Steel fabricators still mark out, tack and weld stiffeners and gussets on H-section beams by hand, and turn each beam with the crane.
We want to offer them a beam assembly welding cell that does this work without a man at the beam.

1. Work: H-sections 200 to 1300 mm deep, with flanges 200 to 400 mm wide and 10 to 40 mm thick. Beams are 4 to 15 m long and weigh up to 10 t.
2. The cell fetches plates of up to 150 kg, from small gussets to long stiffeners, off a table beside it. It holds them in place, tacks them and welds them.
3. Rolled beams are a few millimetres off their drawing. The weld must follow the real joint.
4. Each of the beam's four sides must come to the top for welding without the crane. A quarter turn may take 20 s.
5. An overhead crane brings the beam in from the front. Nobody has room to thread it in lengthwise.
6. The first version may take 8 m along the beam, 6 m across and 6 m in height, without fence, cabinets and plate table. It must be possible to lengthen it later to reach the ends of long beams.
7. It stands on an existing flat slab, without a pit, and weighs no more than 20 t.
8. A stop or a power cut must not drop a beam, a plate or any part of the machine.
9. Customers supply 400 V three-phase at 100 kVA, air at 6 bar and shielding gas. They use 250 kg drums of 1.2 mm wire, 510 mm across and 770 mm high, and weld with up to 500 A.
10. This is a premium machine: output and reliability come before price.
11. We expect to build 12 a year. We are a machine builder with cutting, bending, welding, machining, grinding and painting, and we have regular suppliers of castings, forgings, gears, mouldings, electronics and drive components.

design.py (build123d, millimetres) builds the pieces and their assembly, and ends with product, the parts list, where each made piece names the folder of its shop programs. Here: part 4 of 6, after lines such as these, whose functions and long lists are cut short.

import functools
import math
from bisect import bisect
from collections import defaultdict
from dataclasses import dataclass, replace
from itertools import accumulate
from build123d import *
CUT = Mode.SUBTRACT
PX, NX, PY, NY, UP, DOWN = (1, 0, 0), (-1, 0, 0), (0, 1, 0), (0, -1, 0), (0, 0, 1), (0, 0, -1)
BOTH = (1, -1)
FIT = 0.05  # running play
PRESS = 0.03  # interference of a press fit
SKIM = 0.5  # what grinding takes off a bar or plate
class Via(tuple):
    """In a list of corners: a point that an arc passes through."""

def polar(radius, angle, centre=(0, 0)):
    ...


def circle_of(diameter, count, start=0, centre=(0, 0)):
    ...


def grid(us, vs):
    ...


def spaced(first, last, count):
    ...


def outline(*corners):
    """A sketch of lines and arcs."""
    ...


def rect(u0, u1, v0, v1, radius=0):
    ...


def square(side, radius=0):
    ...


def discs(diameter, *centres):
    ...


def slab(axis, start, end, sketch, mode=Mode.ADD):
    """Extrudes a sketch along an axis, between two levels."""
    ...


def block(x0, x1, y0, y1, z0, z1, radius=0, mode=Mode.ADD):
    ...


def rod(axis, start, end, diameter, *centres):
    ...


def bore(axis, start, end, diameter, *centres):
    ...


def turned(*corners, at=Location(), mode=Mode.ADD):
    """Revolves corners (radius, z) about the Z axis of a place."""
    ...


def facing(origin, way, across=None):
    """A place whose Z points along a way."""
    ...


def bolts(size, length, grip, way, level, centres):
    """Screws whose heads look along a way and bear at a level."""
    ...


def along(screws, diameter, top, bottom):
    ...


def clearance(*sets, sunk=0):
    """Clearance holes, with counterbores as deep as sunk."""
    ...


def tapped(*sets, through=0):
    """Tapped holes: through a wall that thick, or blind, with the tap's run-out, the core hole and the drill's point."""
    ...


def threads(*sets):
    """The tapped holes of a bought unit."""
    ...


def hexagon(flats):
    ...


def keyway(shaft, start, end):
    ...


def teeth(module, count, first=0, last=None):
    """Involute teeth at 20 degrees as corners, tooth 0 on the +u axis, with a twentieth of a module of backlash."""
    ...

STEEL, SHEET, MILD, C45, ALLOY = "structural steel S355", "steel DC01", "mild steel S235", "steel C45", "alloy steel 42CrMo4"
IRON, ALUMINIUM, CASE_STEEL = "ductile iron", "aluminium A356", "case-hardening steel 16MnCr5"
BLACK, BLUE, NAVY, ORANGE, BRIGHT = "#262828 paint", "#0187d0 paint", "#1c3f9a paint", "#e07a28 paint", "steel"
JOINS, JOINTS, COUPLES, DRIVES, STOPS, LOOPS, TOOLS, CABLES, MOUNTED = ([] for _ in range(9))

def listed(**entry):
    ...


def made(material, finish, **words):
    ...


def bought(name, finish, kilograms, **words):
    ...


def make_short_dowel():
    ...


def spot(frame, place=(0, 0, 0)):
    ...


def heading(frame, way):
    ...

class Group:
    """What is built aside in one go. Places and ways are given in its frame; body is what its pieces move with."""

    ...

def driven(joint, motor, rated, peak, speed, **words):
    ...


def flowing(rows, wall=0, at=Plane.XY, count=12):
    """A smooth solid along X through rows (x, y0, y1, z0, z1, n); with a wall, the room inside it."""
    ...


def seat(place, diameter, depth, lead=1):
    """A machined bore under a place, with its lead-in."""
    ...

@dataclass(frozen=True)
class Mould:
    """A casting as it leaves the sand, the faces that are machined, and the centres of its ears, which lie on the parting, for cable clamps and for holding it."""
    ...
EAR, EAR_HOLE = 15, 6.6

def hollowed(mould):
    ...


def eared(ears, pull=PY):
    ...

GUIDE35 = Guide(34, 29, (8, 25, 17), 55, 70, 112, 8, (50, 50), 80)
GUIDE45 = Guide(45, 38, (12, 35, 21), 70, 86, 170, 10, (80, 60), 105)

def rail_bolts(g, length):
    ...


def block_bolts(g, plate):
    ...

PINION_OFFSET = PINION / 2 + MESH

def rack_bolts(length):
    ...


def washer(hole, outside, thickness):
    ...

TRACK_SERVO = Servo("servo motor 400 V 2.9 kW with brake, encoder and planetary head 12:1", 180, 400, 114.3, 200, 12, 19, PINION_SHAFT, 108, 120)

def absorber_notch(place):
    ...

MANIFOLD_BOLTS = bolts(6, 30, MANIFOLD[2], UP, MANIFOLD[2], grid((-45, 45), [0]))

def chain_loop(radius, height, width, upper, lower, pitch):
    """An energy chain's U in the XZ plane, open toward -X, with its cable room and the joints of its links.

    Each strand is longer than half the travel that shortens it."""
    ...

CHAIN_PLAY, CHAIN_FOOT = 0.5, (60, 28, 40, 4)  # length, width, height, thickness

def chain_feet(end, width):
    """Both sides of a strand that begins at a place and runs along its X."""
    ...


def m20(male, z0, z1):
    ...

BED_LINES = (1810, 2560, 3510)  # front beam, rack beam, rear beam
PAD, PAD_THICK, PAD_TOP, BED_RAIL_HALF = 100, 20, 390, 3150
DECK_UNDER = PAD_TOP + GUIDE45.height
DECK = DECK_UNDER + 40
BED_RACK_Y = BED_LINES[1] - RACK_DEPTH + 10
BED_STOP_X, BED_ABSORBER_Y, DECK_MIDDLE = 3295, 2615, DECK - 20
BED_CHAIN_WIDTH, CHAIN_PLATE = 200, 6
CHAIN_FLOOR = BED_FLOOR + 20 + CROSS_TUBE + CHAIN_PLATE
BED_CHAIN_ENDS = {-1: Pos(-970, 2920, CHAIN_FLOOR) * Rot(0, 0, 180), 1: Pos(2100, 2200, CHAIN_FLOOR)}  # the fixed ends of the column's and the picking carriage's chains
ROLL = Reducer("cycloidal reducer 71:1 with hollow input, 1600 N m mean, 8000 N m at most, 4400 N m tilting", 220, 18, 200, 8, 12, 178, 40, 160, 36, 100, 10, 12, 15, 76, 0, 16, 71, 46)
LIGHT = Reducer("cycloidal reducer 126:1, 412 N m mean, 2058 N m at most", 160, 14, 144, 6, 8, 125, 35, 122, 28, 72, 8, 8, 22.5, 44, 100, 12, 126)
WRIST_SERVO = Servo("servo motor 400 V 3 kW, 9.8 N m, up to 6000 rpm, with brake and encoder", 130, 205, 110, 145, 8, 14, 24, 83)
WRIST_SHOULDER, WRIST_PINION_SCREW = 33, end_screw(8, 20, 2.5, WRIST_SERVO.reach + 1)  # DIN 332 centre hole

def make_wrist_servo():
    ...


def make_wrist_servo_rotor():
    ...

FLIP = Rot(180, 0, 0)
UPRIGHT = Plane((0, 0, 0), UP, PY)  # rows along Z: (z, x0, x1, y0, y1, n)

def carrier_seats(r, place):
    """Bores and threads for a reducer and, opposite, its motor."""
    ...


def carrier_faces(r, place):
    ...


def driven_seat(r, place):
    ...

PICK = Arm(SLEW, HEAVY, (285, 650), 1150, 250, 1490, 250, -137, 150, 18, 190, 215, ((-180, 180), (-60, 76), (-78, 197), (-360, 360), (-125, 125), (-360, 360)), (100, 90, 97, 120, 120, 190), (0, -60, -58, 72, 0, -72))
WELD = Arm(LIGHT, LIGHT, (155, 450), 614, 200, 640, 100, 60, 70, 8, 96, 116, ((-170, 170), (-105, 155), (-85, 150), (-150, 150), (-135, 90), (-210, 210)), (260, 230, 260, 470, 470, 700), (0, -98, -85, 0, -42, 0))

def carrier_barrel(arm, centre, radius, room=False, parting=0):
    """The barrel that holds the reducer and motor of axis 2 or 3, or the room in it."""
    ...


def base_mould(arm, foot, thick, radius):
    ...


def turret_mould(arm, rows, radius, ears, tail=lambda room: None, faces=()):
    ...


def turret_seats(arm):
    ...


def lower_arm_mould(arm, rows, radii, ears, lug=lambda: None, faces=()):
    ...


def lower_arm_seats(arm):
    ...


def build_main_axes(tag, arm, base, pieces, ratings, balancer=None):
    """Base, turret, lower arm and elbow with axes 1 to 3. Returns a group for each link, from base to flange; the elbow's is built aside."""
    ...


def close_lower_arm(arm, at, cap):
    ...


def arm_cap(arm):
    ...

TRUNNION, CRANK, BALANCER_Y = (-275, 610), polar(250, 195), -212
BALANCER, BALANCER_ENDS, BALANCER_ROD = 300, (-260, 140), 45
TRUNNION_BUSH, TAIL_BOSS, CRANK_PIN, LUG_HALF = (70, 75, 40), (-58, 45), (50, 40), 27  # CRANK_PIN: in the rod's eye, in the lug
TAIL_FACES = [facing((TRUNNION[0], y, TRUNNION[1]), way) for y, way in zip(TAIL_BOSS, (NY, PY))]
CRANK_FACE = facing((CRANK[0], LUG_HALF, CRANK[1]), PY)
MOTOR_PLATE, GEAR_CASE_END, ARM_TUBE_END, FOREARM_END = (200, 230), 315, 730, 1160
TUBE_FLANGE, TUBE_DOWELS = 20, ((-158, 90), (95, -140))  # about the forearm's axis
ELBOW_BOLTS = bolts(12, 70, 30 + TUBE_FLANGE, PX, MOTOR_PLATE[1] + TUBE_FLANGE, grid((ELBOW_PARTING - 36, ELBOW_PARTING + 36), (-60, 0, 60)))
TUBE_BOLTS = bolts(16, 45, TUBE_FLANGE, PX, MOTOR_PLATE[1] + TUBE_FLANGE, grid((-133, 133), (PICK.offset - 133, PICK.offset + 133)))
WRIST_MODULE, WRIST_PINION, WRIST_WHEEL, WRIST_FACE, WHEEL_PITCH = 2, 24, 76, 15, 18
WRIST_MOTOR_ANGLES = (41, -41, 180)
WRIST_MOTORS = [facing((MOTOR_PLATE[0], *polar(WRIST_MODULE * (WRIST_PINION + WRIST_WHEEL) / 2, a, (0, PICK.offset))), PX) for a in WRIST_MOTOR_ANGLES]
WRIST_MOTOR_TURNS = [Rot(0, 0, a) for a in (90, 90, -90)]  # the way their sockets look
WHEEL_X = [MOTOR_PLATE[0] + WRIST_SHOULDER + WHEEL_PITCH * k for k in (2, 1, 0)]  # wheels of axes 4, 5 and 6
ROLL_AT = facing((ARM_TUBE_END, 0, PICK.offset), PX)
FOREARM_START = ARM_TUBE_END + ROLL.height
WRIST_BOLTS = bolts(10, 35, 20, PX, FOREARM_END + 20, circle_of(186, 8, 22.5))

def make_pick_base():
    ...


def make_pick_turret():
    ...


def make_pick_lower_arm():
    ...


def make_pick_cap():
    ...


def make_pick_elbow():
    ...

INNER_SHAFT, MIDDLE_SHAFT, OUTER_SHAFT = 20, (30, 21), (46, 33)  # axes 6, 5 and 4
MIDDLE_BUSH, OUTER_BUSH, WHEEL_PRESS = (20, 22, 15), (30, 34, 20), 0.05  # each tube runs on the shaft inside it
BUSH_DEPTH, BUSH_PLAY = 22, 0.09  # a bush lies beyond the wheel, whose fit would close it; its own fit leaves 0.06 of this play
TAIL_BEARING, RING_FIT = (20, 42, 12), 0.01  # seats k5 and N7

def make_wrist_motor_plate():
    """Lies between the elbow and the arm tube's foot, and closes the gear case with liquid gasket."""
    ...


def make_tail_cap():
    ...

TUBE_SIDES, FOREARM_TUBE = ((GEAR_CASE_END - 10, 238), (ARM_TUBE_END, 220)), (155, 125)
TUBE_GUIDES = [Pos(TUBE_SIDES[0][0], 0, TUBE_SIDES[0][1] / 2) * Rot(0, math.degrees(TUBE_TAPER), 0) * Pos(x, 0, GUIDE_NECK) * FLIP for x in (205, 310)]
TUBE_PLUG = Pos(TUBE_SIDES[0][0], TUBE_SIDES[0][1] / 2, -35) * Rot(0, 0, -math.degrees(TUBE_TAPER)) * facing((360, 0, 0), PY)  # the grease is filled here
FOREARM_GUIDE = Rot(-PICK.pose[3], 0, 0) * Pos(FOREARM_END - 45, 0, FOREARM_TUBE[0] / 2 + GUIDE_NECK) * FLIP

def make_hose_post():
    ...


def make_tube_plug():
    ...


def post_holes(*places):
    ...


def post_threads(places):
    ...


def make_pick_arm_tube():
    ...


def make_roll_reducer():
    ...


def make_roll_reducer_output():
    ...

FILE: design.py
@bought(ROLL.name, BRIGHT, 0.9)
def make_roll_reducer_input():
    with BuildPart() as part:
        neck, collar, _, _, low, high = ROLL.levels()
        hole = (OUTER_SHAFT[0] - PRESS) / 2
        turned((hole, -70), (neck, -70), (neck, low + FIT), (collar, low + FIT), (collar, high - FIT), (MIDDLE_SHAFT[0] / 2 + FIT, high - FIT), (MIDDLE_SHAFT[0] / 2 + FIT, -40), (hole, -40))
    return part.part


@made(STEEL, BLUE, threads=post_threads([FOREARM_GUIDE]))
def make_forearm_tube():
    with BuildPart() as part:
        rod("X", FOREARM_START + ROLL.wall, FOREARM_END - 20, FOREARM_TUBE[0])
        bore("X", FOREARM_START, FOREARM_END, FOREARM_TUBE[1])
        post_holes(FOREARM_GUIDE)
    return part.part


@made(STEEL, BLUE)
def make_forearm_root():
    with BuildPart() as part:
        rod("X", FOREARM_START, FOREARM_START + ROLL.wall, FOREARM_TUBE[0] + 12)
        driven_seat(ROLL, Pos(0, 0, -PICK.offset) * ROLL_AT)
    return part.part


@made(STEEL, BLUE)
def make_forearm_flange():
    with BuildPart() as part:
        rod("X", FOREARM_END - 20, FOREARM_END, 212)
        seat(facing((FOREARM_END, 0, 0), PX), FOREARM_TUBE[1], 20)
        tapped(WRIST_BOLTS, through=20)
    return part.part


@made(CASE_STEEL, BRIGHT)
def make_wrist_pinion():
    with BuildPart() as part:
        slab("Z", 0, WRIST_FACE, outline(*teeth(WRIST_MODULE, WRIST_PINION)))
        keyway(WRIST_SERVO.shaft, 0, WRIST_FACE)
    return part.part


@made(MILD, BRIGHT)
def make_pinion_spacer():
    with BuildPart() as part:
        rod("Z", 0, WHEEL_PITCH, 38)
        keyway(WRIST_SERVO.shaft, 0, WHEEL_PITCH)
    return part.part


@bought("shaft end washer 8.4 x 32 x 2.5", "zinc steel", 0.015)
def make_small_end_washer():
    with BuildPart() as part:
        washer(8.4, 32, 2.5)
    return part.part


def wrist_wheel(shaft):
    slab("Z", 0, WRIST_FACE, outline(*teeth(WRIST_MODULE, WRIST_WHEEL)))
    bore("Z", 0, WRIST_FACE, shaft)


@made(CASE_STEEL, BRIGHT)
def make_roll_wheel():
    with BuildPart() as part:
        wrist_wheel(OUTER_SHAFT[0])
    return part.part


@made(CASE_STEEL, BRIGHT)
def make_bend_wheel():
    with BuildPart() as part:
        wrist_wheel(MIDDLE_SHAFT[0])
    return part.part


@made(CASE_STEEL, BRIGHT)
def make_twist_wheel():
    with BuildPart() as part:
        wrist_wheel(INNER_SHAFT)
    return part.part


WRIST_NECK = FOREARM_END - PICK.fore
SHAFT_ENDS = ((WHEEL_X[0], ARM_TUBE_END - 40), (WHEEL_X[1], FOREARM_END - 20), (MOTOR_PLATE[1] - TAIL_BEARING[2], FOREARM_END + 20))


def wrist_shaft(k, outer, inner=0, bush=None):
    rod("X", WHEEL_X[k], SHAFT_ENDS[k][1], outer)
    rod("X", WHEEL_X[k], WHEEL_X[k] + WRIST_FACE, outer + WHEEL_PRESS)
    if bush:
        bore("X", *SHAFT_ENDS[k], inner)
        bore("X", WHEEL_X[k], WHEEL_X[k] + BUSH_DEPTH + bush[2], bush[1])


def plain_bush(inside, outside, length):
    washer(inside + BUSH_PLAY, outside + PRESS, length)


@bought("plain bearing 20 x 22 x 15, steel-backed PTFE", BRIGHT, 0.008)
def make_bend_shaft_bush():
    with BuildPart() as part:
        plain_bush(*MIDDLE_BUSH)
    return part.part


@bought("plain bearing 30 x 34 x 20, steel-backed PTFE", BRIGHT, 0.03)
def make_roll_shaft_bush():
    with BuildPart() as part:
        plain_bush(*OUTER_BUSH)
    return part.part


@made(C45, BRIGHT)
def make_roll_shaft():
    with BuildPart() as part:
        wrist_shaft(0, *OUTER_SHAFT, OUTER_BUSH)
    return part.part


@made(C45, BRIGHT)
def make_bend_shaft():
    with BuildPart() as part:
        wrist_shaft(1, *MIDDLE_SHAFT, MIDDLE_BUSH)
    return part.part


@made(C45, BRIGHT)
def make_twist_shaft():
    with BuildPart() as part:
        wrist_shaft(2, INNER_SHAFT)
        rod("X", SHAFT_ENDS[2][0], WHEEL_X[2], TAIL_BEARING[0] + RING_FIT)
    return part.part


@listed(bought="BEARING 6004")
def make_tail_bearing_outer():
    with BuildPart() as part:
        washer(27.6, *TAIL_BEARING[1:])
        chamfer(part.edges().filter_by(GeomType.CIRCLE).sort_by(SortBy.RADIUS)[-2:], 0.3)
    return part.part


@listed(bought="BEARING 6004")
def make_tail_bearing_inner():
    with BuildPart() as part:
        washer(TAIL_BEARING[0], 27, TAIL_BEARING[2])
    return part.part


WRIST_UNIT = "two-axis wrist gearbox for a payload's moment of 1700 N m, bevel and cycloidal stages, 71:1 and 41:1"
WRIST_RATIOS = (ROLL.ratio, 71, 41)
CHEEK, SWING, NOSE = (83, 126), 104, 200
TOOL_BOLTS = bolts(10, 35, 20, PX, 20, circle_of(160, 6))  # ISO 9409-1-160-6-M10


@bought(WRIST_UNIT, BLUE, 42)
def make_wrist_fork():
    with BuildPart() as part:
        turned((0, WRIST_NECK - 6), (FOREARM_TUBE[1] / 2 - FIT, WRIST_NECK - 6), (FOREARM_TUBE[1] / 2 - FIT, WRIST_NECK), (106, WRIST_NECK), (106, WRIST_NECK + 20), (82, WRIST_NECK + 20), (82, WRIST_NECK + 40),
               (104, WRIST_NECK + 75, 20), (102, -218, 6), (0, -218), at=facing((0, 0, 0), PX))
        add(flowing([(-240, -92, 92, -44, 44, 4), (-170, -96, 96, -40, 40, 4), (-100, -116, 116, -38, 38, 4), (-40, -120, 120, -38, 38, 4)], count=7))
        for s in BOTH:
            turned((0, CHEEK[0]), (116, CHEEK[0]), (116, CHEEK[1] - 8, 12), (70, CHEEK[1] - 8), (66, CHEEK[1] + 2), (0, CHEEK[1] + 2), at=facing((0, 0, 0), (0, s, 0)))
        bore("Y", -CHEEK[0], CHEEK[0], 2 * SWING + 2)
        bore("Y", -52, 52, 252)
        bore("Y", -CHEEK[0] - 20, CHEEK[0] + 20, 120 + 2 * FIT)
        bore("X", WRIST_NECK - 6, 0, 44 + 2 * FIT)
        bore("X", -200, -180, 56 + 2 * FIT)
        clearance(WRIST_BOLTS.at(Pos(-PICK.fore, 0, 0)))
        along(WRIST_BOLTS.at(Pos(-PICK.fore, 0, 0)), 21, 90, 0)
    return part.part


@bought(WRIST_UNIT, BLUE, 32)
def make_wrist_swing():
    with BuildPart() as part:
        turned((0, FIT - CHEEK[0]), (SWING, FIT - CHEEK[0], 8), (SWING, CHEEK[0] - FIT, 8), (0, CHEEK[0] - FIT), at=facing((0, 0, 0), PY))
        rod("Y", FIT - CHEEK[0] - 20, CHEEK[0] + 20 - FIT, 120)
        turned((0, 20), (70, 20), (70, 122), (NOSE / 2 - 6, 135, 10), (NOSE / 2, 215, 20), (NOSE / 2 - 8, PICK.flange - 16), (0, PICK.flange - 16), at=facing((0, 0, 0), PX))
        bore("X", 150, PICK.flange, 120 + 2 * FIT)
        bore("X", -SWING, 150, INNER_SHAFT + 1)
        bore("X", 150, 200, 140 + 2 * FIT)
    return part.part


@bought(WRIST_UNIT, BRIGHT, 11, threads=threads(TOOL_BOLTS))
def make_wrist_flange():
    with BuildPart() as part:
        turned((0, FIT - 100), (70, FIT - 100), (70, -50 - FIT), (60, -50 - FIT), (60, -15.5), (92, -15.5), (92, 0), (50, 0), (50, -8), (0, -8), at=facing((0, 0, 0), PX))
        rod("X", 0.6 - PICK.flange - SWING, -90, INNER_SHAFT)
        tapped(TOOL_BOLTS, through=15.5)
    return part.part


@bought(WRIST_UNIT, BRIGHT, 1.5)
def make_wrist_bend_input():
    with BuildPart() as part:
        rod("X", WRIST_NECK - 50, -SWING - 1, 44)
        rod("X", FIT - 200, -180 - FIT, 56)
        bore("X", WRIST_NECK - 50, WRIST_NECK - 20, MIDDLE_SHAFT[0] - PRESS)
        bore("X", WRIST_NECK - 20, 0, 28 + 2 * FIT)
        bore("X", -240, -225, 36 + 2 * FIT)
    return part.part


@bought(WRIST_UNIT, BRIGHT, 1)
def make_wrist_twist_input():
    with BuildPart() as part:
        rod("X", WRIST_NECK - 10, -SWING - 1, 28)
        rod("X", FIT - 240, -225 - FIT, 36)
        bore("X", WRIST_NECK - 10, WRIST_NECK + 20, INNER_SHAFT - PRESS)
    return part.part


BALANCER_NAME = "spring balancer 30 kN"
PIN_REACH = math.dist((PICK.shoulder[0] + (c := polar(250, 195 - PICK.pose[1]))[0], PICK.shoulder[1] + c[1]), TRUNNION)
TRUNNION_ENDS = (TAIL_BOSS[0] - BALANCER_Y - 0.25, TAIL_BOSS[1] - BALANCER_Y + 0.25)
TRUNNION_SCREW = bolts(20, 40, 10, PY, TRUNNION_ENDS[1] + 10, [(0, 0)])


@bought(BALANCER_NAME, BLUE, 85, threads=threads(TRUNNION_SCREW))
def make_balancer():
    with BuildPart() as part:
        rear, front = BALANCER_ENDS
        turned((0, rear), (BALANCER / 2 - 50, rear), (BALANCER / 2, rear + 22, 25), (BALANCER / 2, front - 30, 8), (BALANCER / 2 - 25, front), (0, front), at=facing((0, 0, 0), PX))
        rod("Y", 100, TRUNNION_ENDS[0], 100)
        rod("Y", *TRUNNION_ENDS, TRUNNION_BUSH[0] - FIT)
        bore("X", rear + 20, front - 25, 200)
        bore("X", 0, front, BALANCER_ROD + 2 * FIT)
        tapped(TRUNNION_SCREW)
    return part.part


@bought(BALANCER_NAME, BRIGHT, 14)
def make_balancer_rod():
    with BuildPart() as part:
        rod("X", 60, PIN_REACH - 30, BALANCER_ROD - 5)
        rod("X", 60, PIN_REACH - 60, BALANCER_ROD)
        rod("X", 60, 85, 200 - 2 * FIT)
        rod("Y", -22.5, 21.5, 80, (PIN_REACH, 0))
        bore("Y", -23, 23, CRANK_PIN[0], (PIN_REACH, 0))
    return part.part

@bought("plain bearing 70 x 75 x 40, steel-backed PTFE", BRIGHT, 0.17)
def make_trunnion_bush():
    with BuildPart() as part:
        plain_bush(*TRUNNION_BUSH)
    return part.part


@bought("shaft end washer 21 x 95 x 10", BLUE, 0.5)
def make_trunnion_washer():
    with BuildPart() as part:
        washer(21, 95, 10)
    return part.part


PIN_STEP, PIN_END, PIN_THREAD = 54, 140, 30
CRANK_PIN_OUTLINE = [(0, 0), (30, 0), (31, 1), (31, 8), ((CRANK_PIN[0] - FIT) / 2, 8), ((CRANK_PIN[0] - FIT) / 2, PIN_STEP), ((CRANK_PIN[1] - FIT) / 2, PIN_STEP), ((CRANK_PIN[1] - FIT) / 2, 105),
                     (19, 106), (10, 106), (10, PIN_END - 2), (8, PIN_END), (0, PIN_END)]


@made(ALLOY, "blackened steel", threads=[m20(True, PIN_END - PIN_THREAD, PIN_END)])
def make_crank_pin():
    with BuildPart() as part:
        turned(*CRANK_PIN_OUTLINE)
    return part.part


@bought("heavy washer 21 x 60 x 8", "zinc steel", 0.15)
def make_pin_washer():
    with BuildPart() as part:
        washer(21, 60, 8)
    return part.part


@bought("lock nut M20 with nylon insert", "zinc steel", 0.065, threads=[m20(False, 0, 20)])
def make_pin_nut():
    with BuildPart() as part:
        slab("Z", 0, 15, hexagon(30))
        rod("Z", 15, 20, 29)
        bore("Z", 0, 20, 20)
    return part.part


# tool changer and magnetic grippers, along X from the flange
CHANGER = "robot tool changer 300 kg with pneumatic fail-safe lock and insulating flange: one master and three tool sides"
MASTER, TOOL_SIDE, GRIPPER_PLATE = 150, 250, 20
GRIPPER_X = TOOL_SIDE + GRIPPER_PLATE + 40
TOOL_PLATE_BOLTS = bolts(10, 35, 20, PX, GRIPPER_X, grid((-22, 22), (-75, 75)))
MAGNET_DEPTH, GRIPPER_CHEEK = 70, 10


@dataclass(frozen=True)
class Gripper:
    """A bar magnet between two cheeks. Its face begins at the corner (x, z) and leans forward as it runs down."""
    width: float
    length: float
    lean: float
    corner: tuple

    def place(self):
        """On the middle of the magnet's face: X across it, Z out of it."""
        return Pos(GRIPPER_X + self.corner[0], 0, self.corner[1]) * Rot(0, -self.lean, 0) * facing((0, 0, -self.length / 2), PX)

    def bolts(self, side):
        return bolts(8, 25, GRIPPER_CHEEK, (side, 0, 0), side * (self.width / 2 + GRIPPER_CHEEK), grid(spaced(40 - self.length / 2, self.length / 2 - 40, 3), [-MAGNET_DEPTH / 2]))


WIDE_GRIPPER, LONG_GRIPPER, SMALL_GRIPPER = Gripper(170, 430, 20, (118, 125)), Gripper(110, 810, 0, (100, 95)), Gripper(80, 190, 0, (100, 95))


@bought(CHANGER, BLACK, 9)
def make_changer_master():
    with BuildPart() as part:
        turned((0, -6), (50 - FIT, -6), (50 - FIT, 0), (96, 0), (96, 20), (68, 20), (68, 60), (98, 70), (98, MASTER), (40, MASTER), (40, MASTER + 25), (36, MASTER + 29), (0, MASTER + 29), at=facing((0, 0, 0), PX))
        block(75, MASTER - 4, -40, 40, -112, 112, 5)
        clearance(TOOL_BOLTS)
        along(TOOL_BOLTS, 19, MASTER, 0)
    return part.part


@bought(CHANGER, BLACK, 6, threads=threads(TOOL_PLATE_BOLTS))
def make_changer_tool_side():
    with BuildPart() as part:
        turned((40, MASTER), (98, MASTER), (98, MASTER + 35), (82, MASTER + 45), (82, TOOL_SIDE), (100, TOOL_SIDE + 10), (100, GRIPPER_X - 20), (0, GRIPPER_X - 20), (0, MASTER + 32), (40, MASTER + 32), at=facing((0, 0, 0), PX))
        tapped(TOOL_PLATE_BOLTS)
    return part.part


@made(STEEL, "#f0a030 paint")
def make_gripper_plate():
    with BuildPart() as part:
        slab("X", GRIPPER_X - GRIPPER_PLATE, GRIPPER_X, square(200, 20))
        clearance(TOOL_PLATE_BOLTS)
        bore("X", GRIPPER_X - GRIPPER_PLATE, GRIPPER_X, 13.5)  # for the magnet's lead
    return part.part


def gripper_cheek(g):
    at = lambda along_bar, depth: spot(g.place(), (0, along_bar, -depth))[::2]
    head, tip, heel = at(g.length / 2, 2), at(-g.length / 2, 2), at(-g.length / 2, MAGNET_DEPTH)
    throat = (heel[0] + (heel[1] + 95) * math.tan(math.radians(g.lean)), -95)
    shoulder = [(GRIPPER_X + 38, 95)] if g.lean else []
    slab("Y", g.width / 2, g.width / 2 + GRIPPER_CHEEK, outline((GRIPPER_X, 95), *shoulder, head, tip, *([heel, throat] if heel[1] < -96 else []), (GRIPPER_X, -95)))
    clearance(g.bolts(1).at(g.place()))


def bar_magnet(g):
    block(-g.width / 2, g.width / 2, -g.length / 2, g.length / 2, -MAGNET_DEPTH, 0)
    for y in spaced(g.width / 2 - g.length / 2, g.length / 2 - g.width / 2, round(g.length / g.width)):
        slab("Z", -3, 0, discs(0.68 * g.width, (0, y)) - discs(0.68 * g.width - 12, (0, y)), CUT)  # the gaps round its poles
    tapped(g.bolts(1), g.bolts(-1))


@made(STEEL, BLACK)
def make_wide_cheek():
    with BuildPart() as part:
        gripper_cheek(WIDE_GRIPPER)
    return part.part


@made(STEEL, BLACK)
def make_long_cheek():
    with BuildPart() as part:
        gripper_cheek(LONG_GRIPPER)
    return part.part


@made(STEEL, BLACK)
def make_small_cheek():
    with BuildPart() as part:
        gripper_cheek(SMALL_GRIPPER)
    return part.part


@bought("electro-permanent magnet 24 V, 430 x 170, holds 9 kN without power", "#cbc7c4 paint", 33, threads=threads(*map(WIDE_GRIPPER.bolts, BOTH)))
def make_wide_magnet():
    with BuildPart() as part:
        bar_magnet(WIDE_GRIPPER)
    return part.part


@bought("electro-permanent magnet 24 V, 810 x 110, holds 12 kN without power", BLACK, 43, threads=threads(*map(LONG_GRIPPER.bolts, BOTH)))
def make_long_magnet():
    with BuildPart() as part:
        bar_magnet(LONG_GRIPPER)
    return part.part


@bought("electro-permanent magnet 24 V, 190 x 80, holds 2 kN without power", BLACK, 7.5, threads=threads(*map(SMALL_GRIPPER.bolts, BOTH)))
def make_small_magnet():
    with BuildPart() as part:
        bar_magnet(SMALL_GRIPPER)
    return part.part


def build_gripper(name, body, frame, g, cheek, magnet):
    tool = Group(name, body, frame)
    tool.put(cheek, Location(), Pos(0, -g.width - GRIPPER_CHEEK, 0), way=PX, weld=tool.put(make_gripper_plate))
    tool.put(make_changer_tool_side, way=NX)
    tool.screw(TOOL_PLATE_BOLTS)
    bar = tool.put(magnet, g.place(), way=heading(g.place(), UP), travel=200)
    tool.screw(*[g.bolts(s).at(g.place()) for s in BOTH])
    back = g.corner[0] + (g.corner[1] * math.sin(lean := math.radians(g.lean)) - MAGNET_DEPTH) / math.cos(lean)
    cable(THIN_CABLE, tool.run((GRIPPER_X - GRIPPER_PLATE, 0, 0), (GRIPPER_X + back, 0, 0)))
    return tool, bar


def hang_balancer(turret, lower):
    """The balancer pulls on the lower arm's crank, and comes to the turret with it."""
    in_turret = Group("balancer", lower.body, turret.frame)
    in_turret.steps = lower.steps
    pin = (turret.frame.inverse() * lower.frame * Pos(CRANK[0], 0, CRANK[1])).position
    aim = Pos(TRUNNION[0], BALANCER_Y, TRUNNION[1]) * Rot(0, -math.degrees(math.atan2(pin.Z - TRUNNION[1], pin.X - TRUNNION[0])), 0)
    in_turret.unit(aim, heading(aim, NX), 700, (make_balancer, "balancer"), (make_balancer_rod, "balancer rod"))
    lug = Pos(0, PICK.middle, 0) * CRANK_FACE * FLIP
    lower.put(make_crank_pin, lug * Pos(0, 0, -PIN_STEP), way=PY, travel=PIN_END + 10)
    lower.put(make_pin_washer, lug * Pos(0, 0, 2 * LUG_HALF), way=NY, travel=60)
    lower.put(make_pin_nut, lug * Pos(0, 0, 2 * LUG_HALF + 8), way=NY, travel=60)
    for face in TAIL_FACES:
        turret.put(make_trunnion_bush, face * FLIP, way=heading(face, UP), travel=50, press="Pick turret-1")
    turret.joint("balancer swing", "hinge", turret.body, "balancer", (TRUNNION[0], 0, TRUNNION[1]), PY)
    turret.joint("balancer stroke", "slide", "balancer", "balancer rod", spot(aim), heading(aim, PX), (-225, 20))
    LOOPS.append({"between": ["balancer rod", lower.body], "at": spot(turret.frame, (pin.X, BALANCER_Y, pin.Z)), "axis": heading(turret.frame, PY)})


def build_pick_arm(base, carriage):
    tag = "pick"
    # 48 N m x 180 at 80 per cent; the drive limits the peak. At full reach with 150 kg, axis 2 needs 13.2 kN m, of which the balancer gives 7.5, and axis 3 needs 6.5
    at = build_main_axes(tag, PICK, base, dict(on=carriage, base=make_pick_base, turret=make_pick_turret, lower=make_pick_lower_arm, elbow=make_pick_elbow), [(6900, 15000)] * 3, hang_balancer)
    trunnion = Pos(TRUNNION[0], BALANCER_Y, TRUNNION[1])
    at[1].put(make_trunnion_washer, trunnion * facing((0, TRUNNION_ENDS[1], 0), PY), way=PY, travel=40, body="balancer")
    at[1].screw(TRUNNION_SCREW.at(trunnion), body="balancer")
    elbow, fore, wrist, flange = at[3:]
    for group in (fore, wrist, flange):
        group.steps = elbow.steps
    axis = Pos(0, 0, PICK.offset)
    # the wrist's drive is built aside on its motor plate, and goes onto the elbow with the arm tube
    case = Group("wrist drive", elbow.body, elbow.frame)
    plate = case.put(make_wrist_motor_plate)
    case.put(make_tail_cap, facing((MOTOR_PLATE[0], 0, PICK.offset), PX), way=NX, travel=20, press=plate)
    shafts = [f"pick {k} shaft" for k in (4, 5, 6)]
    bearing = case.unit(facing((SHAFT_ENDS[2][0], 0, PICK.offset), PX), PX, 30, (make_tail_bearing_outer, elbow.body), (make_tail_bearing_inner, shafts[2]))
    JOINS.append([bearing[0], plate, "press"])
    bars, wheels = {}, {}
    for k, make_shaft, make_wheel in ((2, make_twist_shaft, make_twist_wheel), (1, make_bend_shaft, make_bend_wheel), (0, make_roll_shaft, make_roll_wheel)):
        rotor, place, angle = f"pick {k + 4} rotor", WRIST_MOTORS[k], WRIST_MOTOR_ANGLES[k]
        phase = Rot(0, 0, angle + 180 / WRIST_PINION)
        motor = [case.enter(make_wrist_servo.title, place * WRIST_MOTOR_TURNS[k], elbow.body), case.enter(make_wrist_servo_rotor.title, place * phase, rotor)]
        case.step(motor, NX, 100)
        case.socket(f"pick {k + 4}", place * WRIST_MOTOR_TURNS[k] * WRIST_SERVO.socket())
        case.screw(WRIST_SERVO.bolts().at(place))
        level, stack = WRIST_SHOULDER, []
        for n in (2, 1, 0):  # two spacers put each pinion in the plane of its wheel
            stack.append(case.put(make_wrist_pinion if n == k else make_pinion_spacer, place * phase * Pos(0, 0, level), way=PX, travel=80, body=rotor))
            level += WRIST_FACE if n == k else WHEEL_PITCH
        case.put(make_small_end_washer, place * Pos(0, 0, level), way=PX, travel=80, body=rotor)
        case.screw(WRIST_PINION_SCREW.at(place), body=rotor)
        train = Group(shafts[k], shafts[k], elbow.frame)
        bars[k] = train.put(make_shaft, axis)
        if k < 2:
            train.put((make_roll_shaft_bush, make_bend_shaft_bush)[k], facing((WHEEL_X[k] + BUSH_DEPTH, 0, PICK.offset), PX), way=NX, travel=50, press=bars[k])
        wheels[k] = train.put(make_wheel, facing((WHEEL_X[k], 0, PICK.offset), PX) * Rot(0, 0, angle), way=NX, travel=60, press=bars[k])
        case.mount(train, PX, 950)
        case.spins(rotor, elbow.body, spot(place), PX, shafts[k], -WRIST_WHEEL / WRIST_PINION, (stack[2 - k], wheels[k]), unit=False)
        # 9.8 N m x 76 / 24 x the last stage, at 80 per cent. With 150 kg on the magnet's face, axes 4 and 5 need 1500
        driven(f"pick {k + 4}", motor, (1760, 1760, 1010)[k], (4000, 4000, 2500)[k], PICK.speeds[k + 3], **({"with": f"pick {k + 3}"} if k else {}))
    JOINS.append([bearing[1], bars[2], "press"])
    housing = case.put(make_pick_arm_tube, axis, way=PX, travel=950)
    case.put(make_short_dowel, *[axis * facing((MOTOR_PLATE[1] + TUBE_FLANGE, *c), NX) for c in TUBE_DOWELS], way=PX, travel=50, press=[plate, housing])
    case.screw(TUBE_BOLTS)
    elbow.mount(case, PX, 400)
    elbow.screw(ELBOW_BOLTS)
    elbow.put(make_hose_post, *[axis * place for place in TUBE_GUIDES], travel=50)
    elbow.put(make_tube_plug, axis * TUBE_PLUG, way=heading(TUBE_PLUG, UP), travel=30, press=housing)
    roll = [elbow.enter(make_roll_reducer.title, ROLL_AT, None), fore.enter(make_roll_reducer_output.title, axis.inverse() * ROLL_AT, None), elbow.enter(make_roll_reducer_input.title, ROLL_AT, shafts[0])]
    elbow.step(roll, PX, 500)
    JOINS.append([roll[2], bars[0], "press"])
    elbow.screw(ROLL.case_bolts().at(ROLL_AT))
    tube = Group("forearm tube", fore.body, fore.frame)
    barrel_copy = tube.put(make_forearm_tube)
    tube.put(make_forearm_root, way=NX, weld=barrel_copy)
    tube.put(make_forearm_flange, way=PX, weld=barrel_copy)
    tube.put(make_hose_post, FOREARM_GUIDE, way=heading(FOREARM_GUIDE, DOWN), travel=50)
    fore.mount(tube, PX, 500)
    fore.screw(ROLL.output_bolts().at(Pos(0, 0, -PICK.offset) * ROLL_AT))
    centre = Pos(PICK.fore, 0, 0)
    head = [fore.enter(make.title, centre, body) for make, body in ((make_wrist_fork, fore.body), (make_wrist_bend_input, shafts[1]), (make_wrist_twist_input, shafts[2]))]
    head += [wrist.enter(make_wrist_swing.title, Location(), None), flange.enter(make_wrist_flange.title, Location(), None)]
    fore.step(head, PX, 120)
    JOINS.extend([head[k], bars[k], "press"] for k in (1, 2))
    fore.screw(WRIST_BOLTS, fan=120)
    for k, (ratio, pair) in enumerate(zip(WRIST_RATIOS, (roll[:0:-1], (head[1], head[3]), (head[2], head[4])))):
        elbow.spins(shafts[k], elbow.body, (WHEEL_X[k], 0, PICK.offset), PX, f"pick {k + 4}", ratio, pair)
    flange.put(make_changer_master, way=PX)
    flange.screw(TOOL_BOLTS)
    tool, magnet = build_gripper("gripper 1", flange.body, flange.frame, WIDE_GRIPPER, make_wide_cheek, make_wide_magnet)
    flange.mount(tool, PX, 100)
    TOOLS.append({"on": magnet, "at": spot(flange.frame * WIDE_GRIPPER.place()), "payload_kg": 215 - 65})  # 215 with changer and gripper
    close_lower_arm(PICK, at, make_pick_cap)
    return at


# ---------------------------------------------------------------- welding arm: 12 kg at 1440, with a hollow wrist

WELD_FOOT_BOLTS = bolts(16, 35, 18, UP, 18, circle_of(270, 4, 45))
WELD_TURRET = [(128, -150, 140, -135, 135, 2.3), (185, -185, 160, -150, 150, 2.3), (260, -105, 175, -88, 88, 2.6), (350, -5, 205, -42, 54, 3), (450, 75, 235, -28, 44, 3)]
WELD_LOWER_ARM = [(0, -72, 72, -28, 28, 3.5), (200, -58, 58, -31, 31, 3.5), (440, -52, 52, -31, 31, 3.5), (614, -60, 60, -28, 28, 3.5)]
WELD_NECK = [(0, -62, 62, -32, 50, 3), (100, -66, 52, -37, 48, 3), (200, -80, 32, -39, 42, 3)]
WELD_FOREARM = [(125, -92, 20, -56, 56, 3), (240, -120, -50, -60, 60, 3), (400, -130, -76, -54, 54, 3.5), (640, -130, -80, -52, 52, 3.5)]
ACTUATOR = "hollow-shaft strain wave servo actuator 48 V 200 W, 50:1, with brake, encoder and a flying lead from its rear edge"
ACTUATOR_BODY, ACTUATOR_DEPTH, ACTUATOR_HEIGHT, ACTUATOR_BORE, ACTUATOR_SPIGOT = 88, 44, 18, 36, 46
ACTUATOR_BOLTS = bolts(5, 20, 10, UP, 10, circle_of(100, 6))
ACTUATOR_OUTPUT_BOLTS = bolts(5, 20, 10, UP, ACTUATOR_HEIGHT + 10, circle_of(60, 6))
ELBOW_BARREL = (-110, 60)
ROLL_SEAT = facing((ELBOW_BARREL[1], 0, 0), PX)
BEND_SEAT, TWIST_SEAT = facing((0, -75, 0), PY), facing((WELD.flange - ACTUATOR_HEIGHT, 0, 0), PX)
FEEDER_SEAT = facing((ELBOW_BARREL[0], 0, WELD.offset), NX)
FEEDER_BOLTS = bolts(6, 20, 8, UP, 8, circle_of(104, 4, 45))


@bought(ACTUATOR, BLACK, 1.5)
def make_actuator():
    with BuildPart() as part:
        r = ACTUATOR_BODY / 2 - FIT
        turned((ACTUATOR_BORE / 2, -ACTUATOR_DEPTH), (r - 1, -ACTUATOR_DEPTH), (r, 1 - ACTUATOR_DEPTH), (r, 0), (56, 0), (56, 10), (35 + FIT, 10), (35 + FIT, 4), (39 + FIT, 4), (39 + FIT, -12), (ACTUATOR_BORE / 2, -12))
        clearance(ACTUATOR_BOLTS)
    return part.part


@bought(ACTUATOR, BRIGHT, 0.7, threads=threads(ACTUATOR_OUTPUT_BOLTS))
def make_actuator_output():
    with BuildPart() as part:
        h, r = ACTUATOR_HEIGHT, ACTUATOR_SPIGOT / 2 - FIT
        turned((ACTUATOR_BORE / 2, FIT - 12), (39, FIT - 12), (39, 4 - FIT), (35, 4 - FIT), (35, 11), (39, 11), (39, h), (r, h), (r, h + 4), (ACTUATOR_BORE / 2, h + 4))
        tapped(ACTUATOR_OUTPUT_BOLTS)
    return part.part


def actuator_seat(place, depth):
    seat(place, ACTUATOR_BODY, depth, 0.5)
    tapped(ACTUATOR_BOLTS.at(place))


def actuator_face(place):
    return place * Pos(0, 0, ACTUATOR_HEIGHT) * FLIP


def actuator_output_seat(place):
    seat(actuator_face(place), ACTUATOR_SPIGOT, 10, 0.5)
    clearance(ACTUATOR_OUTPUT_BOLTS.at(place))


@functools.cache
def weld_base_mould():
    return base_mould(WELD, 152, 18, 104)


@made(IRON, BLUE)
def make_weld_base():
    with BuildPart() as part:
        hollowed(weld_base_mould())
        carrier_seats(LIGHT, WELD.axis1)
        clearance(WELD_FOOT_BOLTS)
    return part.part


@functools.cache
def weld_turret_mould():
    x, z = WELD.shoulder
    ears = [(x + 107, 0, z), (x, 0, z + 107), (-112, 0, 266), (178, 0, 230)]
    return turret_mould(WELD, WELD_TURRET, 98, ears)


@made(IRON, BLUE)
def make_weld_turret():
    with BuildPart() as part:
        hollowed(weld_turret_mould())
        turret_seats(WELD)
    return part.part


@functools.cache
def weld_lower_arm_mould():
    return lower_arm_mould(WELD, WELD_LOWER_ARM, (95, 84), [(67, 0, 200), (61, 0, 440), (-63, 0, 320)])


@made(ALUMINIUM, BLACK)
def make_weld_lower_arm():
    with BuildPart() as part:
        hollowed(weld_lower_arm_mould())
        lower_arm_seats(WELD)
    return part.part


@made(SHEET, BLACK)
def make_weld_cap():
    with BuildPart() as part:
        arm_cap(WELD)
    return part.part


@functools.cache
def weld_elbow_mould():
    rear, front = ELBOW_BARREL
    ears = [(-97, 0, 0), (97, 0, 0)]
    axis = facing((0, 0, WELD.offset), PX)
    with BuildPart() as outside:
        add(flowing(WELD_NECK, at=UPRIGHT, count=7))
        carrier_barrel(WELD, (0, 0), 88)
        turned((0, rear), (64, rear, 3), (70, -25, 300), (62, front, 3), (0, front), at=axis)
        eared(ears)
    with BuildPart() as room:
        add(flowing([(20, *WELD_NECK[0][1:]), *WELD_NECK[1:]], 11, UPRIGHT, 7))
        carrier_barrel(WELD, (0, 0), 88, True)
        turned((0, rear + 24), (56, rear + 24, 5), (61, -25, 200), (55, front - 22, 5), (0, front - 22), at=axis)
    return Mould(outside.part, room.part, [*carrier_faces(LIGHT, WELD.axis3), Pos(0, 0, WELD.offset) * ROLL_SEAT, FEEDER_SEAT], ears)


@made(ALUMINIUM, NAVY)
def make_weld_elbow():
    with BuildPart() as part:
        hollowed(weld_elbow_mould())
        carrier_seats(LIGHT, WELD.axis3)
        actuator_seat(Pos(0, 0, WELD.offset) * ROLL_SEAT, 22)
        seat(FEEDER_SEAT, 80, 24)
        tapped(FEEDER_BOLTS.at(FEEDER_SEAT))
    return part.part


FOREARM_ROOT = (ELBOW_BARREL[1] + ACTUATOR_HEIGHT, 205)
BEND_AT = Pos(WELD.fore, 0, 0) * BEND_SEAT


@functools.cache
def weld_forearm_mould():
    start, end = FOREARM_ROOT
    with BuildPart() as outside:
        add(flowing(WELD_FOREARM))
        turned((0, start), (74, start, 4), (94, start + 45, 60), (66, end - 5, 4), (0, end + 4), at=facing((0, 0, 0), PX))
        turned((0, -139), (56, -137, 14), (62, -105, 40), (60, -75, 2), (0, -75), at=facing((WELD.fore, 0, 0), PY))
    with BuildPart() as room:
        add(flowing([(140, *WELD_FOREARM[0][1:]), *WELD_FOREARM[1:-1], (WELD.fore - 70, *WELD_FOREARM[-1][1:])], 8))
        turned((0, start + 10), (68, start + 10, 4), (85, start + 45, 50), (60, end - 15, 4), (36, end - 12), (36, end + 30), (0, end + 32), at=facing((0, 0, 0), PX))  # opens toward the wrist
        turned((0, -127), (46, -127, 6), (48, -97, 3), (0, -97), at=facing((WELD.fore, 0, 0), PY))
        slab("X", WELD.fore - 90, WELD.fore - 30, rect(-124, -104, -10, 10, 7))
    return Mould(outside.part, room.part, [actuator_face(ROLL_SEAT), BEND_AT], [], UP)


@made(ALUMINIUM, NAVY)
def make_weld_forearm():
    with BuildPart() as part:
        hollowed(weld_forearm_mould())
        actuator_output_seat(ROLL_SEAT)
        actuator_seat(BEND_AT, 22)
        bore("Y", -140, -40, EAR_HOLE, (330, -22), (430, 22), (530, -22))  # for the hose's clamps, and for holding it
    return part.part


@made("aluminium 6061-T6", NAVY)
def make_weld_wrist():
    with BuildPart() as part:
        near, front = BEND_SEAT.position.Y + ACTUATOR_HEIGHT, TWIST_SEAT.position.X
        slab("Y", near, near + 10, outline((front - 12, -48), (front - 12, 48), (0, 48), Via((-48, 0)), (0, -48)))
        actuator_output_seat(BEND_SEAT)
    return part.part


@made("aluminium 6061-T6", NAVY)
def make_weld_wrist_ring():
    with BuildPart() as part:
        near, front = BEND_SEAT.position.Y + ACTUATOR_HEIGHT, TWIST_SEAT.position.X
        slab("X", front - 12, front, outline((near, -48), (-20, -57), (0, -57), Via((57, 0)), (0, 57), (-20, 57), (near, 48)))
        seat(TWIST_SEAT, ACTUATOR_BODY, 12, 0.5)
        tapped(ACTUATOR_BOLTS.at(TWIST_SEAT), through=12)
    return part.part


TORCH_BODY, TORCH_BEND, TORCH_NECK = 165, 32, 285
TORCH_BOLTS = ACTUATOR_OUTPUT_BOLTS.at(facing((-ACTUATOR_HEIGHT, 0, 0), PX))
SENSOR_BOLTS = bolts(5, 60, 52, UP, 84, grid((45, 75), [0]))


@bought("robot welding torch 500 A, air-cooled, with shock sensor, liner, tip and nozzle", BLACK, 2.6, threads=threads(SENSOR_BOLTS))
def make_torch():
    with BuildPart() as part:
        turned((ACTUATOR_SPIGOT / 2, 0), (42, 0), (42, 10), (24, 10), (24, 22), (36, 34), (36, 90), (24, 110), (17, TORCH_BODY - 20), (13, TORCH_BODY), (0, TORCH_BODY), (0, 5), (ACTUATOR_SPIGOT / 2, 5), at=facing((0, 0, 0), PX))
        block(34, 88, -14, 14, 0, 32)
        with Locations((TORCH_BODY, 0, 0)):
            Sphere(16)
        neck = facing((TORCH_BODY, 0, 0), (polar(1, TORCH_BEND)[0], 0, polar(1, TORCH_BEND)[1]), PY)
        turned((0, 0), (11, 0), (11, TORCH_NECK - 95), (14, TORCH_NECK - 90), (14, TORCH_NECK - 30), (10, TORCH_NECK), (0, TORCH_NECK), at=neck)
        block(20, 100, -40, 40, 32, 45, mode=CUT)
        clearance(TORCH_BOLTS)
        along(TORCH_BOLTS, 10.5, 110, 0)
        tapped(SENSOR_BOLTS)
    return part.part


@bought("laser seam sensor 24 V", BLACK, 0.9)
def make_seam_sensor():
    with BuildPart() as part:
        slab("Y", -24, 24, outline((30, 32), (92, 32), (175, 100, 8), (140, 145, 8), (88, 84), (30, 84, 6)))
        clearance(SENSOR_BOLTS)
    return part.part


@made("aluminium 6061-T6", BLACK)
def make_feeder_plate():
    with BuildPart() as part:
        slab("Z", 0, 8, square(150, 12))
        bore("Z", 0, 8, 50)
        clearance(FEEDER_BOLTS, FEEDER_CASE_BOLTS)
        tapped(WRIST_BLOCK_BOLTS, through=8)
    return part.part


WRIST_BLOCK_X = (-75, -52)
WRIST_BLOCK_BOLTS = bolts(4, 50, 44, UP, 52, grid([sum(WRIST_BLOCK_X) / 2], (-18, 18)))


@bought("terminal block with one inlet and four keyed sockets, 48 V 20 A, IP65", BLACK, 0.08)
def make_wrist_block():
    with BuildPart() as part:
        block(*WRIST_BLOCK_X, -24, 24, 8, 52, 3)
        clearance(WRIST_BLOCK_BOLTS)
    return part.part


FEEDER_END = 270
FEEDER_CASE_BOLTS = bolts(6, 20, 8, DOWN, 0, grid((-62, 62), (-62, 62)))


@bought("four-roll wire feeder 42 V 120 W with gas valve", BLACK, 5.5, threads=threads(FEEDER_CASE_BOLTS))
def make_wire_feeder():
    with BuildPart() as part:
        with Locations(*[(x, y, 38) for x in (-62, 62) for y in (-62, 62)]):
            Cylinder(9, 60)
        block(-72, 72, -72, 88, 68, 235, 10)
        block(-79, 0, -55, 70, 85, 215, 6)  # lid over the rolls
        rod("Z", 50, FEEDER_END, 36)  # torch socket and wire inlet
        rod("Y", -135, -60, 64, (0, 200))  # motor
        tapped(FEEDER_CASE_BOLTS)
    return part.part


def build_weld_arm(base, ram):
    tag = "weld"
    at = build_main_axes(tag, WELD, base, dict(on=ram, base=make_weld_base, turret=make_weld_turret, lower=make_weld_lower_arm, elbow=make_weld_elbow), [(490, 1000)] * 3)  # 4.9 N m x 126 at 80 per cent; the drive limits the peak
    elbow, fore, wrist, flange = at[3:]
    for group in (fore, flange):
        group.steps = elbow.steps

    def actuate(k, carrier, link, place, turned_place):
        parts = [carrier.enter(make_actuator.title, place, None), link.enter(make_actuator_output.title, turned_place, None)]
        carrier.step(parts, heading(place, UP), 70)
        carrier.screw(ACTUATOR_BOLTS.at(place))
        carrier.socket(f"weld {k}", place * (facing((-ACTUATOR_BODY / 2, 0, 6 - ACTUATOR_DEPTH), NX) if k == 5 else facing((0, 32, -ACTUATOR_DEPTH), DOWN)))
        driven(f"weld {k}", parts, 25, 75, WELD.speeds[k - 1])  # 0.64 N m x 50 at 80 per cent

    actuate(4, elbow, fore, Pos(0, 0, WELD.offset) * ROLL_SEAT, ROLL_SEAT)
    fore.put(make_weld_forearm, way=PX)
    fore.screw(ACTUATOR_OUTPUT_BOLTS.at(ROLL_SEAT))
    actuate(5, fore, wrist, BEND_AT, BEND_SEAT)
    wrist.put(make_weld_wrist_ring, way=PX, weld=wrist.put(make_weld_wrist))
    fore.mount(wrist, PY, 150)
    wrist.steps = elbow.steps
    wrist.screw(ACTUATOR_OUTPUT_BOLTS.at(BEND_SEAT))
    actuate(6, wrist, flange, TWIST_SEAT, facing((-ACTUATOR_HEIGHT, 0, 0), PX))
    torch = flange.put(make_torch, way=PX)
    flange.screw(TORCH_BOLTS, out=135, fan=60)
    flange.put(make_seam_sensor, travel=60)
    flange.screw(SENSOR_BOLTS)
    TOOLS.append({"on": torch, "at": spot(flange.frame, (60, 0, 0)), "payload_kg": 12 - 3.5})  # 12 with torch and sensor
    feeder = Group("feeder", elbow.body, elbow.frame * FEEDER_SEAT)
    feeder.steps = elbow.steps
    feeder.put(make_feeder_plate)
    feeder.screw(FEEDER_BOLTS)
    feeder.put(make_wrist_block)
    feeder.screw(WRIST_BLOCK_BOLTS)
    feeder.put(make_wire_feeder)
    feeder.screw(FEEDER_CASE_BOLTS, fan=60)
    close_lower_arm(WELD, at, make_weld_cap)
    return at


# ---------------------------------------------------------------- column, boom and ram; x = 0 is the column's middle

COLUMN_X = -1160
COLUMN_DECK = (-1090, 810, 1665, 3620)
COLUMN_BLOCKS = grid((-850, 700), (BED_LINES[0], BED_LINES[2]))
COLUMN_MANIFOLDS = [facing((-590, y, DECK_MIDDLE), way) for y, way in zip(COLUMN_DECK[2:], (NY, PY))]
COLUMN_SERVO_AT = facing((660, BED_RACK_Y - PINION_OFFSET, DECK), DOWN)
SHAFT_HALF, SHAFT_FRONT, SHAFT_BACK, SHAFT_PLATE, NOSE_Y, NOSE_Z, KNEE_Z, KNEE_RADIUS = 325, 2130, 2545, 16, 850, 3731, 3266, 520
CHEEK_TOP, COLUMN_FOOT = 3845, DECK + 25
FOOT_HALF, FOOT_TOP, FOOT_BACK, FOOT_FRONT, FOOT_PLATE = 490, 2200, 2570, (1762, 2124), 10
FLARE_X, FLARE_Z = 810, (1205, 1660)
FOOT_LEAN = math.degrees(math.atan2(FOOT_FRONT[1] - FOOT_FRONT[0], FOOT_TOP - COLUMN_FOOT))
FOOT_FACE = Pos(0, FOOT_FRONT[0], COLUMN_FOOT) * Rot(-FOOT_LEAN, 0, 0)  # Z runs up the leaning front
FOOT_SLOPE = (FOOT_TOP - COLUMN_FOOT) / math.cos(math.radians(FOOT_LEAN))
FOOT_BOLTS = bolts(20, 60, 25, UP, COLUMN_FOOT, grid(spaced(-420, 420, 4), (FOOT_FRONT[0] - 45, FOOT_BACK + 50)))
COVER_HALF, COVER_DEPTH = 470, 70
FRONT_COVER_BOLTS = [bolts(8, 16, 3, (s, 0, 0), s * COVER_HALF, grid([-22], (250, FOOT_SLOPE - 250))) for s in BOTH]
COLUMN_BLOCK_BOLTS = block_bolts(GUIDE45, 40).at(*[Pos(x, y, PAD_TOP) for x, y in COLUMN_BLOCKS])
DRUM_AT, DRUM_SIZE, DRUM_FOOT = (-755, 2290), (510, 770), 680
SOURCE_AT, SOURCE_SIZE = (-300, 3050), (700, 390, 620)
SOURCE_BOLTS = bolts(10, 25, 6, UP, 6, grid((-300, 300), (-215, 215)))

# The rails and racks of boom and ram lie on pads, which are welded on and then ground in one plane
SEAT_PAD = (40, 12)
SEAT_HEIGHT = SEAT_PAD[1] - SKIM
RAM_HALF, RAM_Y, RAM_Z, RAM_WALL, RAM_STROKE = 125, (310, 560), (3605, 5420), 10, 1200
RAM_SEAT = RAM_Y[1] + SEAT_HEIGHT
SADDLE_Y = (RAM_SEAT + GUIDE35.height, RAM_SEAT + GUIDE35.height + 25)

BOOM_HALF, BOOM_Z, BOOM_Y, BOOM_WALL, BOOM_STROKE = 150, (3855, 4205), (SADDLE_Y[1] + 25, 3600), 10, 1500
BOOM_RAIL_X, BOOM_RAIL, BOOM_BLOCKS, BOOM_RACK = 100, (800, 3590), (960, 2000), (1750, 3450)
BOOM_SEAT = BOOM_Z[0] - SEAT_HEIGHT
HEAD_TOP = BOOM_SEAT - GUIDE35.height
COLUMN_TOP = HEAD_TOP - 25
BOOM_RAILS = [facing((s * BOOM_RAIL_X, sum(BOOM_RAIL) / 2, BOOM_SEAT), DOWN, PY) for s in BOTH]
BOOM_RAIL_BOLTS = rail_bolts(GUIDE35, BOOM_RAIL[1] - BOOM_RAIL[0])
BOOM_BLOCK_BOLTS = block_bolts(GUIDE35, 25).at(*[facing((s * BOOM_RAIL_X, y, BOOM_SEAT), DOWN, PY) for s in BOTH for y in BOOM_BLOCKS])
BOOM_RACK_AT = facing((20, sum(BOOM_RACK) / 2, BOOM_SEAT), DOWN, PY)
BOOM_RACK_BOLTS = rack_bolts(BOOM_RACK[1] - BOOM_RACK[0])
BOOM_SERVO_AT = Pos(20 - PINION_OFFSET, 1850, COLUMN_TOP) * Rot(0, 0, 180)
HEAD_BOLTS = bolts(16, 45, 25, UP, HEAD_TOP, grid((-255, 255), spaced(950, 2050, 4)))

RAM_RAIL_X, RAM_RAIL, RAM_BLOCKS, RAM_RACK = 85, (3710, 5420), (3890, 4160), (3950, 5350)
RAM_RAILS = [facing((s * RAM_RAIL_X, RAM_SEAT, sum(RAM_RAIL) / 2), PY, UP) for s in BOTH]
RAM_RAIL_BOLTS = rail_bolts(GUIDE35, RAM_RAIL[1] - RAM_RAIL[0])
RAM_BLOCK_BOLTS = block_bolts(GUIDE35, 25).at(*[facing((s * RAM_RAIL_X, RAM_SEAT, z), PY, UP) for s in BOTH for z in RAM_BLOCKS])
RAM_RACK_AT = facing((20, RAM_SEAT, sum(RAM_RACK) / 2), PY, UP)
RAM_RACK_BOLTS = rack_bolts(RAM_RACK[1] - RAM_RACK[0])
RAM_SERVO_AT = facing((20 - PINION_OFFSET, SADDLE_Y[1], sum(RAM_BLOCKS) / 2), NY, NX)
SADDLE_HALF, SADDLE_Z = 205, (3825, 4300)
SADDLE_BOLTS = bolts(16, 45, 25, PY, BOOM_Y[0], grid((-178, 178), (3870, 4030, 4190)))
WELD_BASE_AT = Pos(0, sum(RAM_Y) / 2, RAM_Z[0] - 20) * Rot(0, 0, 90) * Rot(0, 180, 0)
LADDER_X, LADDER_Y, LADDER_Z, LADDER_TUBE, LADDER_BEND, RUNG = 480, (2110, 2490), (2430, 4110), 27, 60, 18
RUNGS, LADDER_STAYS, STAY = spaced(*LADDER_Z, 7)[1:-1], (2710, 3270), (60, 8)
TRAY_Z, TRAY_WIDTH, TRAY_Y = 4050, 190, (1100, 2950)
BOOM_CHAIN_WIDTH, BOOM_CHAIN_RADIUS, BOOM_STRANDS = 120, 140, (300, 770)
BOOM_CHAIN_AT = Pos(BOOM_HALF + 130, 2990, TRAY_Z + 56 - BOOM_CHAIN_RADIUS) * Rot(0, 0, 90)
BOOM_CHAIN_BOLTS = bolts(6, 16, 8, UP, TRAY_Z + 14, grid((BOOM_HALF + 45, BOOM_HALF + 105), [2650]))
BOOM_CHAIN_END = BOOM_CHAIN_AT * Pos(-BOOM_STRANDS[1], 0, -BOOM_CHAIN_RADIUS - CHAIN_PLAY)
BOOM_CHAIN_FEET = chain_feet(BOOM_CHAIN_END, BOOM_CHAIN_WIDTH)
RAM_CHAIN_WIDTH = 50
RAM_CHAIN_FOOT = facing((RAM_HALF + RAM_CHAIN_WIDTH + CHAIN_PLAY, SADDLE_Y[0], 3925), NY, DOWN)
CLEANER_AT, CLEANER_Z, CLEANER_ROOT = (-370, 1800), 2270, 2290  # its reamer lies 1440 from the arm's first axis, and the upright torch reaches 1580
HATCH = [(1700, 3470), (1750, 3635), (2250, 3650), (2250, 3330), (2030, 3330)]
HATCH_WINDOW = [(1765, 3492), (1795, 3590), (2205, 3603), (2205, 3375), (2040, 3375)]  # to the boom's motor
HATCH_SHEET, HATCH_SCREWS = 4, [(1732, 3480), (1772, 3612), (2000, 3620), (2228, 3626), (2228, 3490), (2228, 3352), (2035, 3352)]
HATCH_BOLTS = [bolts(8, 16, HATCH_SHEET, (s, 0, 0), s * (SHAFT_HALF + HATCH_SHEET), HATCH_SCREWS) for s in BOTH]
CLEANER_BOLTS = bolts(10, 25, 12, UP, CLEANER_Z + 24, grid((CLEANER_AT[0] - 70, CLEANER_AT[0] + 70), (CLEANER_AT[1] - 50, CLEANER_AT[1] + 50)))
LAMP, LAMP_Z = (52, 20), (4780, 5380)
LAMP_BOARD, LAMP_STANDOFF = (30, 400), 6
LAMP_BOARD_AT = facing((0, RAM_Y[0] - LAMP_STANDOFF, 5010), NY, UP)
LAMP_HOLES = [(x, 0) for x in spaced(-190, 190, 4)]
LAMP_BOARD_BOLTS = bolts(3, 12, 1.6 + LAMP_STANDOFF, UP, 1.6, LAMP_HOLES)
LENS_BOLTS = bolts(4, 30, LAMP[1], NY, RAM_Y[0] - LAMP[1], [(0, LAMP_Z[0] + 12), (0, LAMP_Z[1] - 12)])
RAM_CHAIN_BOLTS = bolts(8, 16, 8, PX, RAM_HALF + 8, grid([500], (4250, 4500)))
RAM_HOOD_BOLTS = bolts(6, 12, 3, PX, RAM_HALF + 3, grid([345], (4600, 4940)))

RAM_CAP_BOLTS = bolts(6, 12, 3, NY, RAM_Y[0] - 3, grid((-70, 70), [RAM_Z[1] - 12]))
REEL_BOLTS = bolts(6, 12, 4, NX, -RAM_HALF - 4, grid([345], (3925, 3975)))
COLUMN_CHAIN_RADIUS, COLUMN_STRANDS = (DECK_UNDER - CHAIN_FLOOR - CHAIN_PLAY) / 2, (560, 700)
COLUMN_CHAIN_AT = Pos(-COLUMN_X, 0, 0) * BED_CHAIN_ENDS[-1] * Pos(COLUMN_STRANDS[1], 0, CHAIN_PLAY + COLUMN_CHAIN_RADIUS)
COLUMN_CHAIN_BOLTS = bolts(8, 20, 8, DOWN, COLUMN_CHAIN_RADIUS - 8, grid([-COLUMN_STRANDS[0] - 35], (50, 150)))
COLUMN_ABSORBERS = [facing((x, y, DECK_MIDDLE), (s, 0, 0), (0, s, 0)) for s, x, y in ((1, COLUMN_DECK[1], 3150), (-1, COLUMN_DECK[0], BED_ABSORBER_Y))]
BOOM_INLETS, SADDLE_OUTLETS = (2420, 2490, 2560), grid([RAM_HALF + RAM_CHAIN_WIDTH / 2], (4242, 4276))  # cable holes
BOOM_HOLE, BOOM_OUTLET, BOOM_HAND_HOLE = 100, (50, 835), (-20, 1000)  # under the hood, for the cables and to the plug of the ram's motor
RAM_INLET, RAM_OUTLET_Z = (430, 4750), 3655
RAM_OUTLETS, CONDUIT_ARM_Z = grid((70, -70), [RAM_OUTLET_Z]), 1880
HAND_HOLE, HAND_HOLE_AT = 100, (455, 3740)  # to the plug of the arm's first motor
HAND_HOLE_BOLTS = bolts(5, 12, 3, NX, -RAM_HALF - 3, circle_of(HAND_HOLE + 24, 4, 45, HAND_HOLE_AT))
JUNCTION_BOLTS = bolts(6, 12, 4, NY, RAM_Y[0] - 4, grid((-85, 70), [3790]))


def deck_windows(*windows):
    for window in windows:
        block(*window, DECK_UNDER, DECK, 60, CUT)


def servo_hole(place):
    """A cut hole with room to set the pinion's backlash, and the motor's threads."""
    bore("Z", DECK_UNDER, DECK, TRACK_SERVO.pilot + 2, spot(place)[:2])
    tapped(TRACK_SERVO.bolts().at(place), through=DECK - DECK_UNDER)


@made(STEEL, BLACK)
def make_column_deck():
    with BuildPart() as part:
        block(*COLUMN_DECK, DECK_UNDER, DECK, 30)
        deck_windows((-250, 250, 2200, 2480), (-980, -700, 2740, 3350), (150, 580, 2720, 3350), (-650, 560, 3380, 3540))
        servo_hole(COLUMN_SERVO_AT)
        clearance(COLUMN_BLOCK_BOLTS)
        tapped(COLUMN_CHAIN_BOLTS.at(COLUMN_CHAIN_AT), MANIFOLD_BOLTS.at(*COLUMN_MANIFOLDS))
        tapped(FOOT_BOLTS, SOURCE_BOLTS.at(Pos(*SOURCE_AT, DECK)), through=DECK - DECK_UNDER)
        for place in COLUMN_ABSORBERS:
            absorber_notch(place)
    return part.part


@bought("energy chain 50 x 200, radius 70, with its moving-end bracket", "#3a3c3e plastic", 7)
def make_column_chain():
    with BuildPart() as part:
        chain_loop(COLUMN_CHAIN_RADIUS, 50, BED_CHAIN_WIDTH, *COLUMN_STRANDS, 60)
        block(-COLUMN_STRANDS[0] - 60, -COLUMN_STRANDS[0], 10, BED_CHAIN_WIDTH - 10, COLUMN_CHAIN_RADIUS - 8, COLUMN_CHAIN_RADIUS)
        clearance(COLUMN_CHAIN_BOLTS)
    return part.part


@made(SHEET, BLACK)
def make_column_hatch():
    with BuildPart() as part:
        slab("X", SHAFT_HALF, SHAFT_HALF + HATCH_SHEET, outline(*[(*corner, 15) for corner in HATCH]))
        clearance(HATCH_BOLTS[0])
    return part.part


@made(STEEL, BLACK)
def make_column_base():
    with BuildPart() as part:
        block(-FOOT_HALF - 15, FOOT_HALF + 15, FOOT_FRONT[0] - 85, FOOT_BACK + 95, DECK, COLUMN_FOOT, 15)
        block(-250, 250, 2200, 2480, DECK, COLUMN_FOOT, 60, CUT)
        clearance(FOOT_BOLTS)
    return part.part


def knee(inset):
    """The column's front line, from its foot to its nose."""
    slope = math.atan2(NOSE_Z - KNEE_Z, SHAFT_FRONT - NOSE_Y)
    lift = inset / math.cos(slope)
    return [(SHAFT_FRONT + inset, COLUMN_FOOT), (SHAFT_FRONT + inset, KNEE_Z + lift - inset * math.tan(slope), KNEE_RADIUS + inset), (NOSE_Y + inset, NOSE_Z + lift - inset * math.tan(slope))]


@made(STEEL, BLACK)
def make_column_side():
    with BuildPart() as part:
        slab("X", -SHAFT_PLATE / 2, SHAFT_PLATE / 2, outline(*knee(0), (NOSE_Y, CHEEK_TOP - 25), (1150, CHEEK_TOP - 25), (1150, CHEEK_TOP + 50), (1410, CHEEK_TOP + 50), (1410, CHEEK_TOP), (SHAFT_BACK, CHEEK_TOP), (SHAFT_BACK, COLUMN_FOOT)))
        slab("X", -SHAFT_PLATE / 2, SHAFT_PLATE / 2, outline(*[(*corner, 25) for corner in HATCH_WINDOW]), CUT)
        bore("X", -SHAFT_PLATE / 2, SHAFT_PLATE / 2, 22, (2340, 2260))
        bore("X", -SHAFT_PLATE / 2, SHAFT_PLATE / 2, HATCH_BOLTS[0].size, *HATCH_SCREWS)
    return part.part
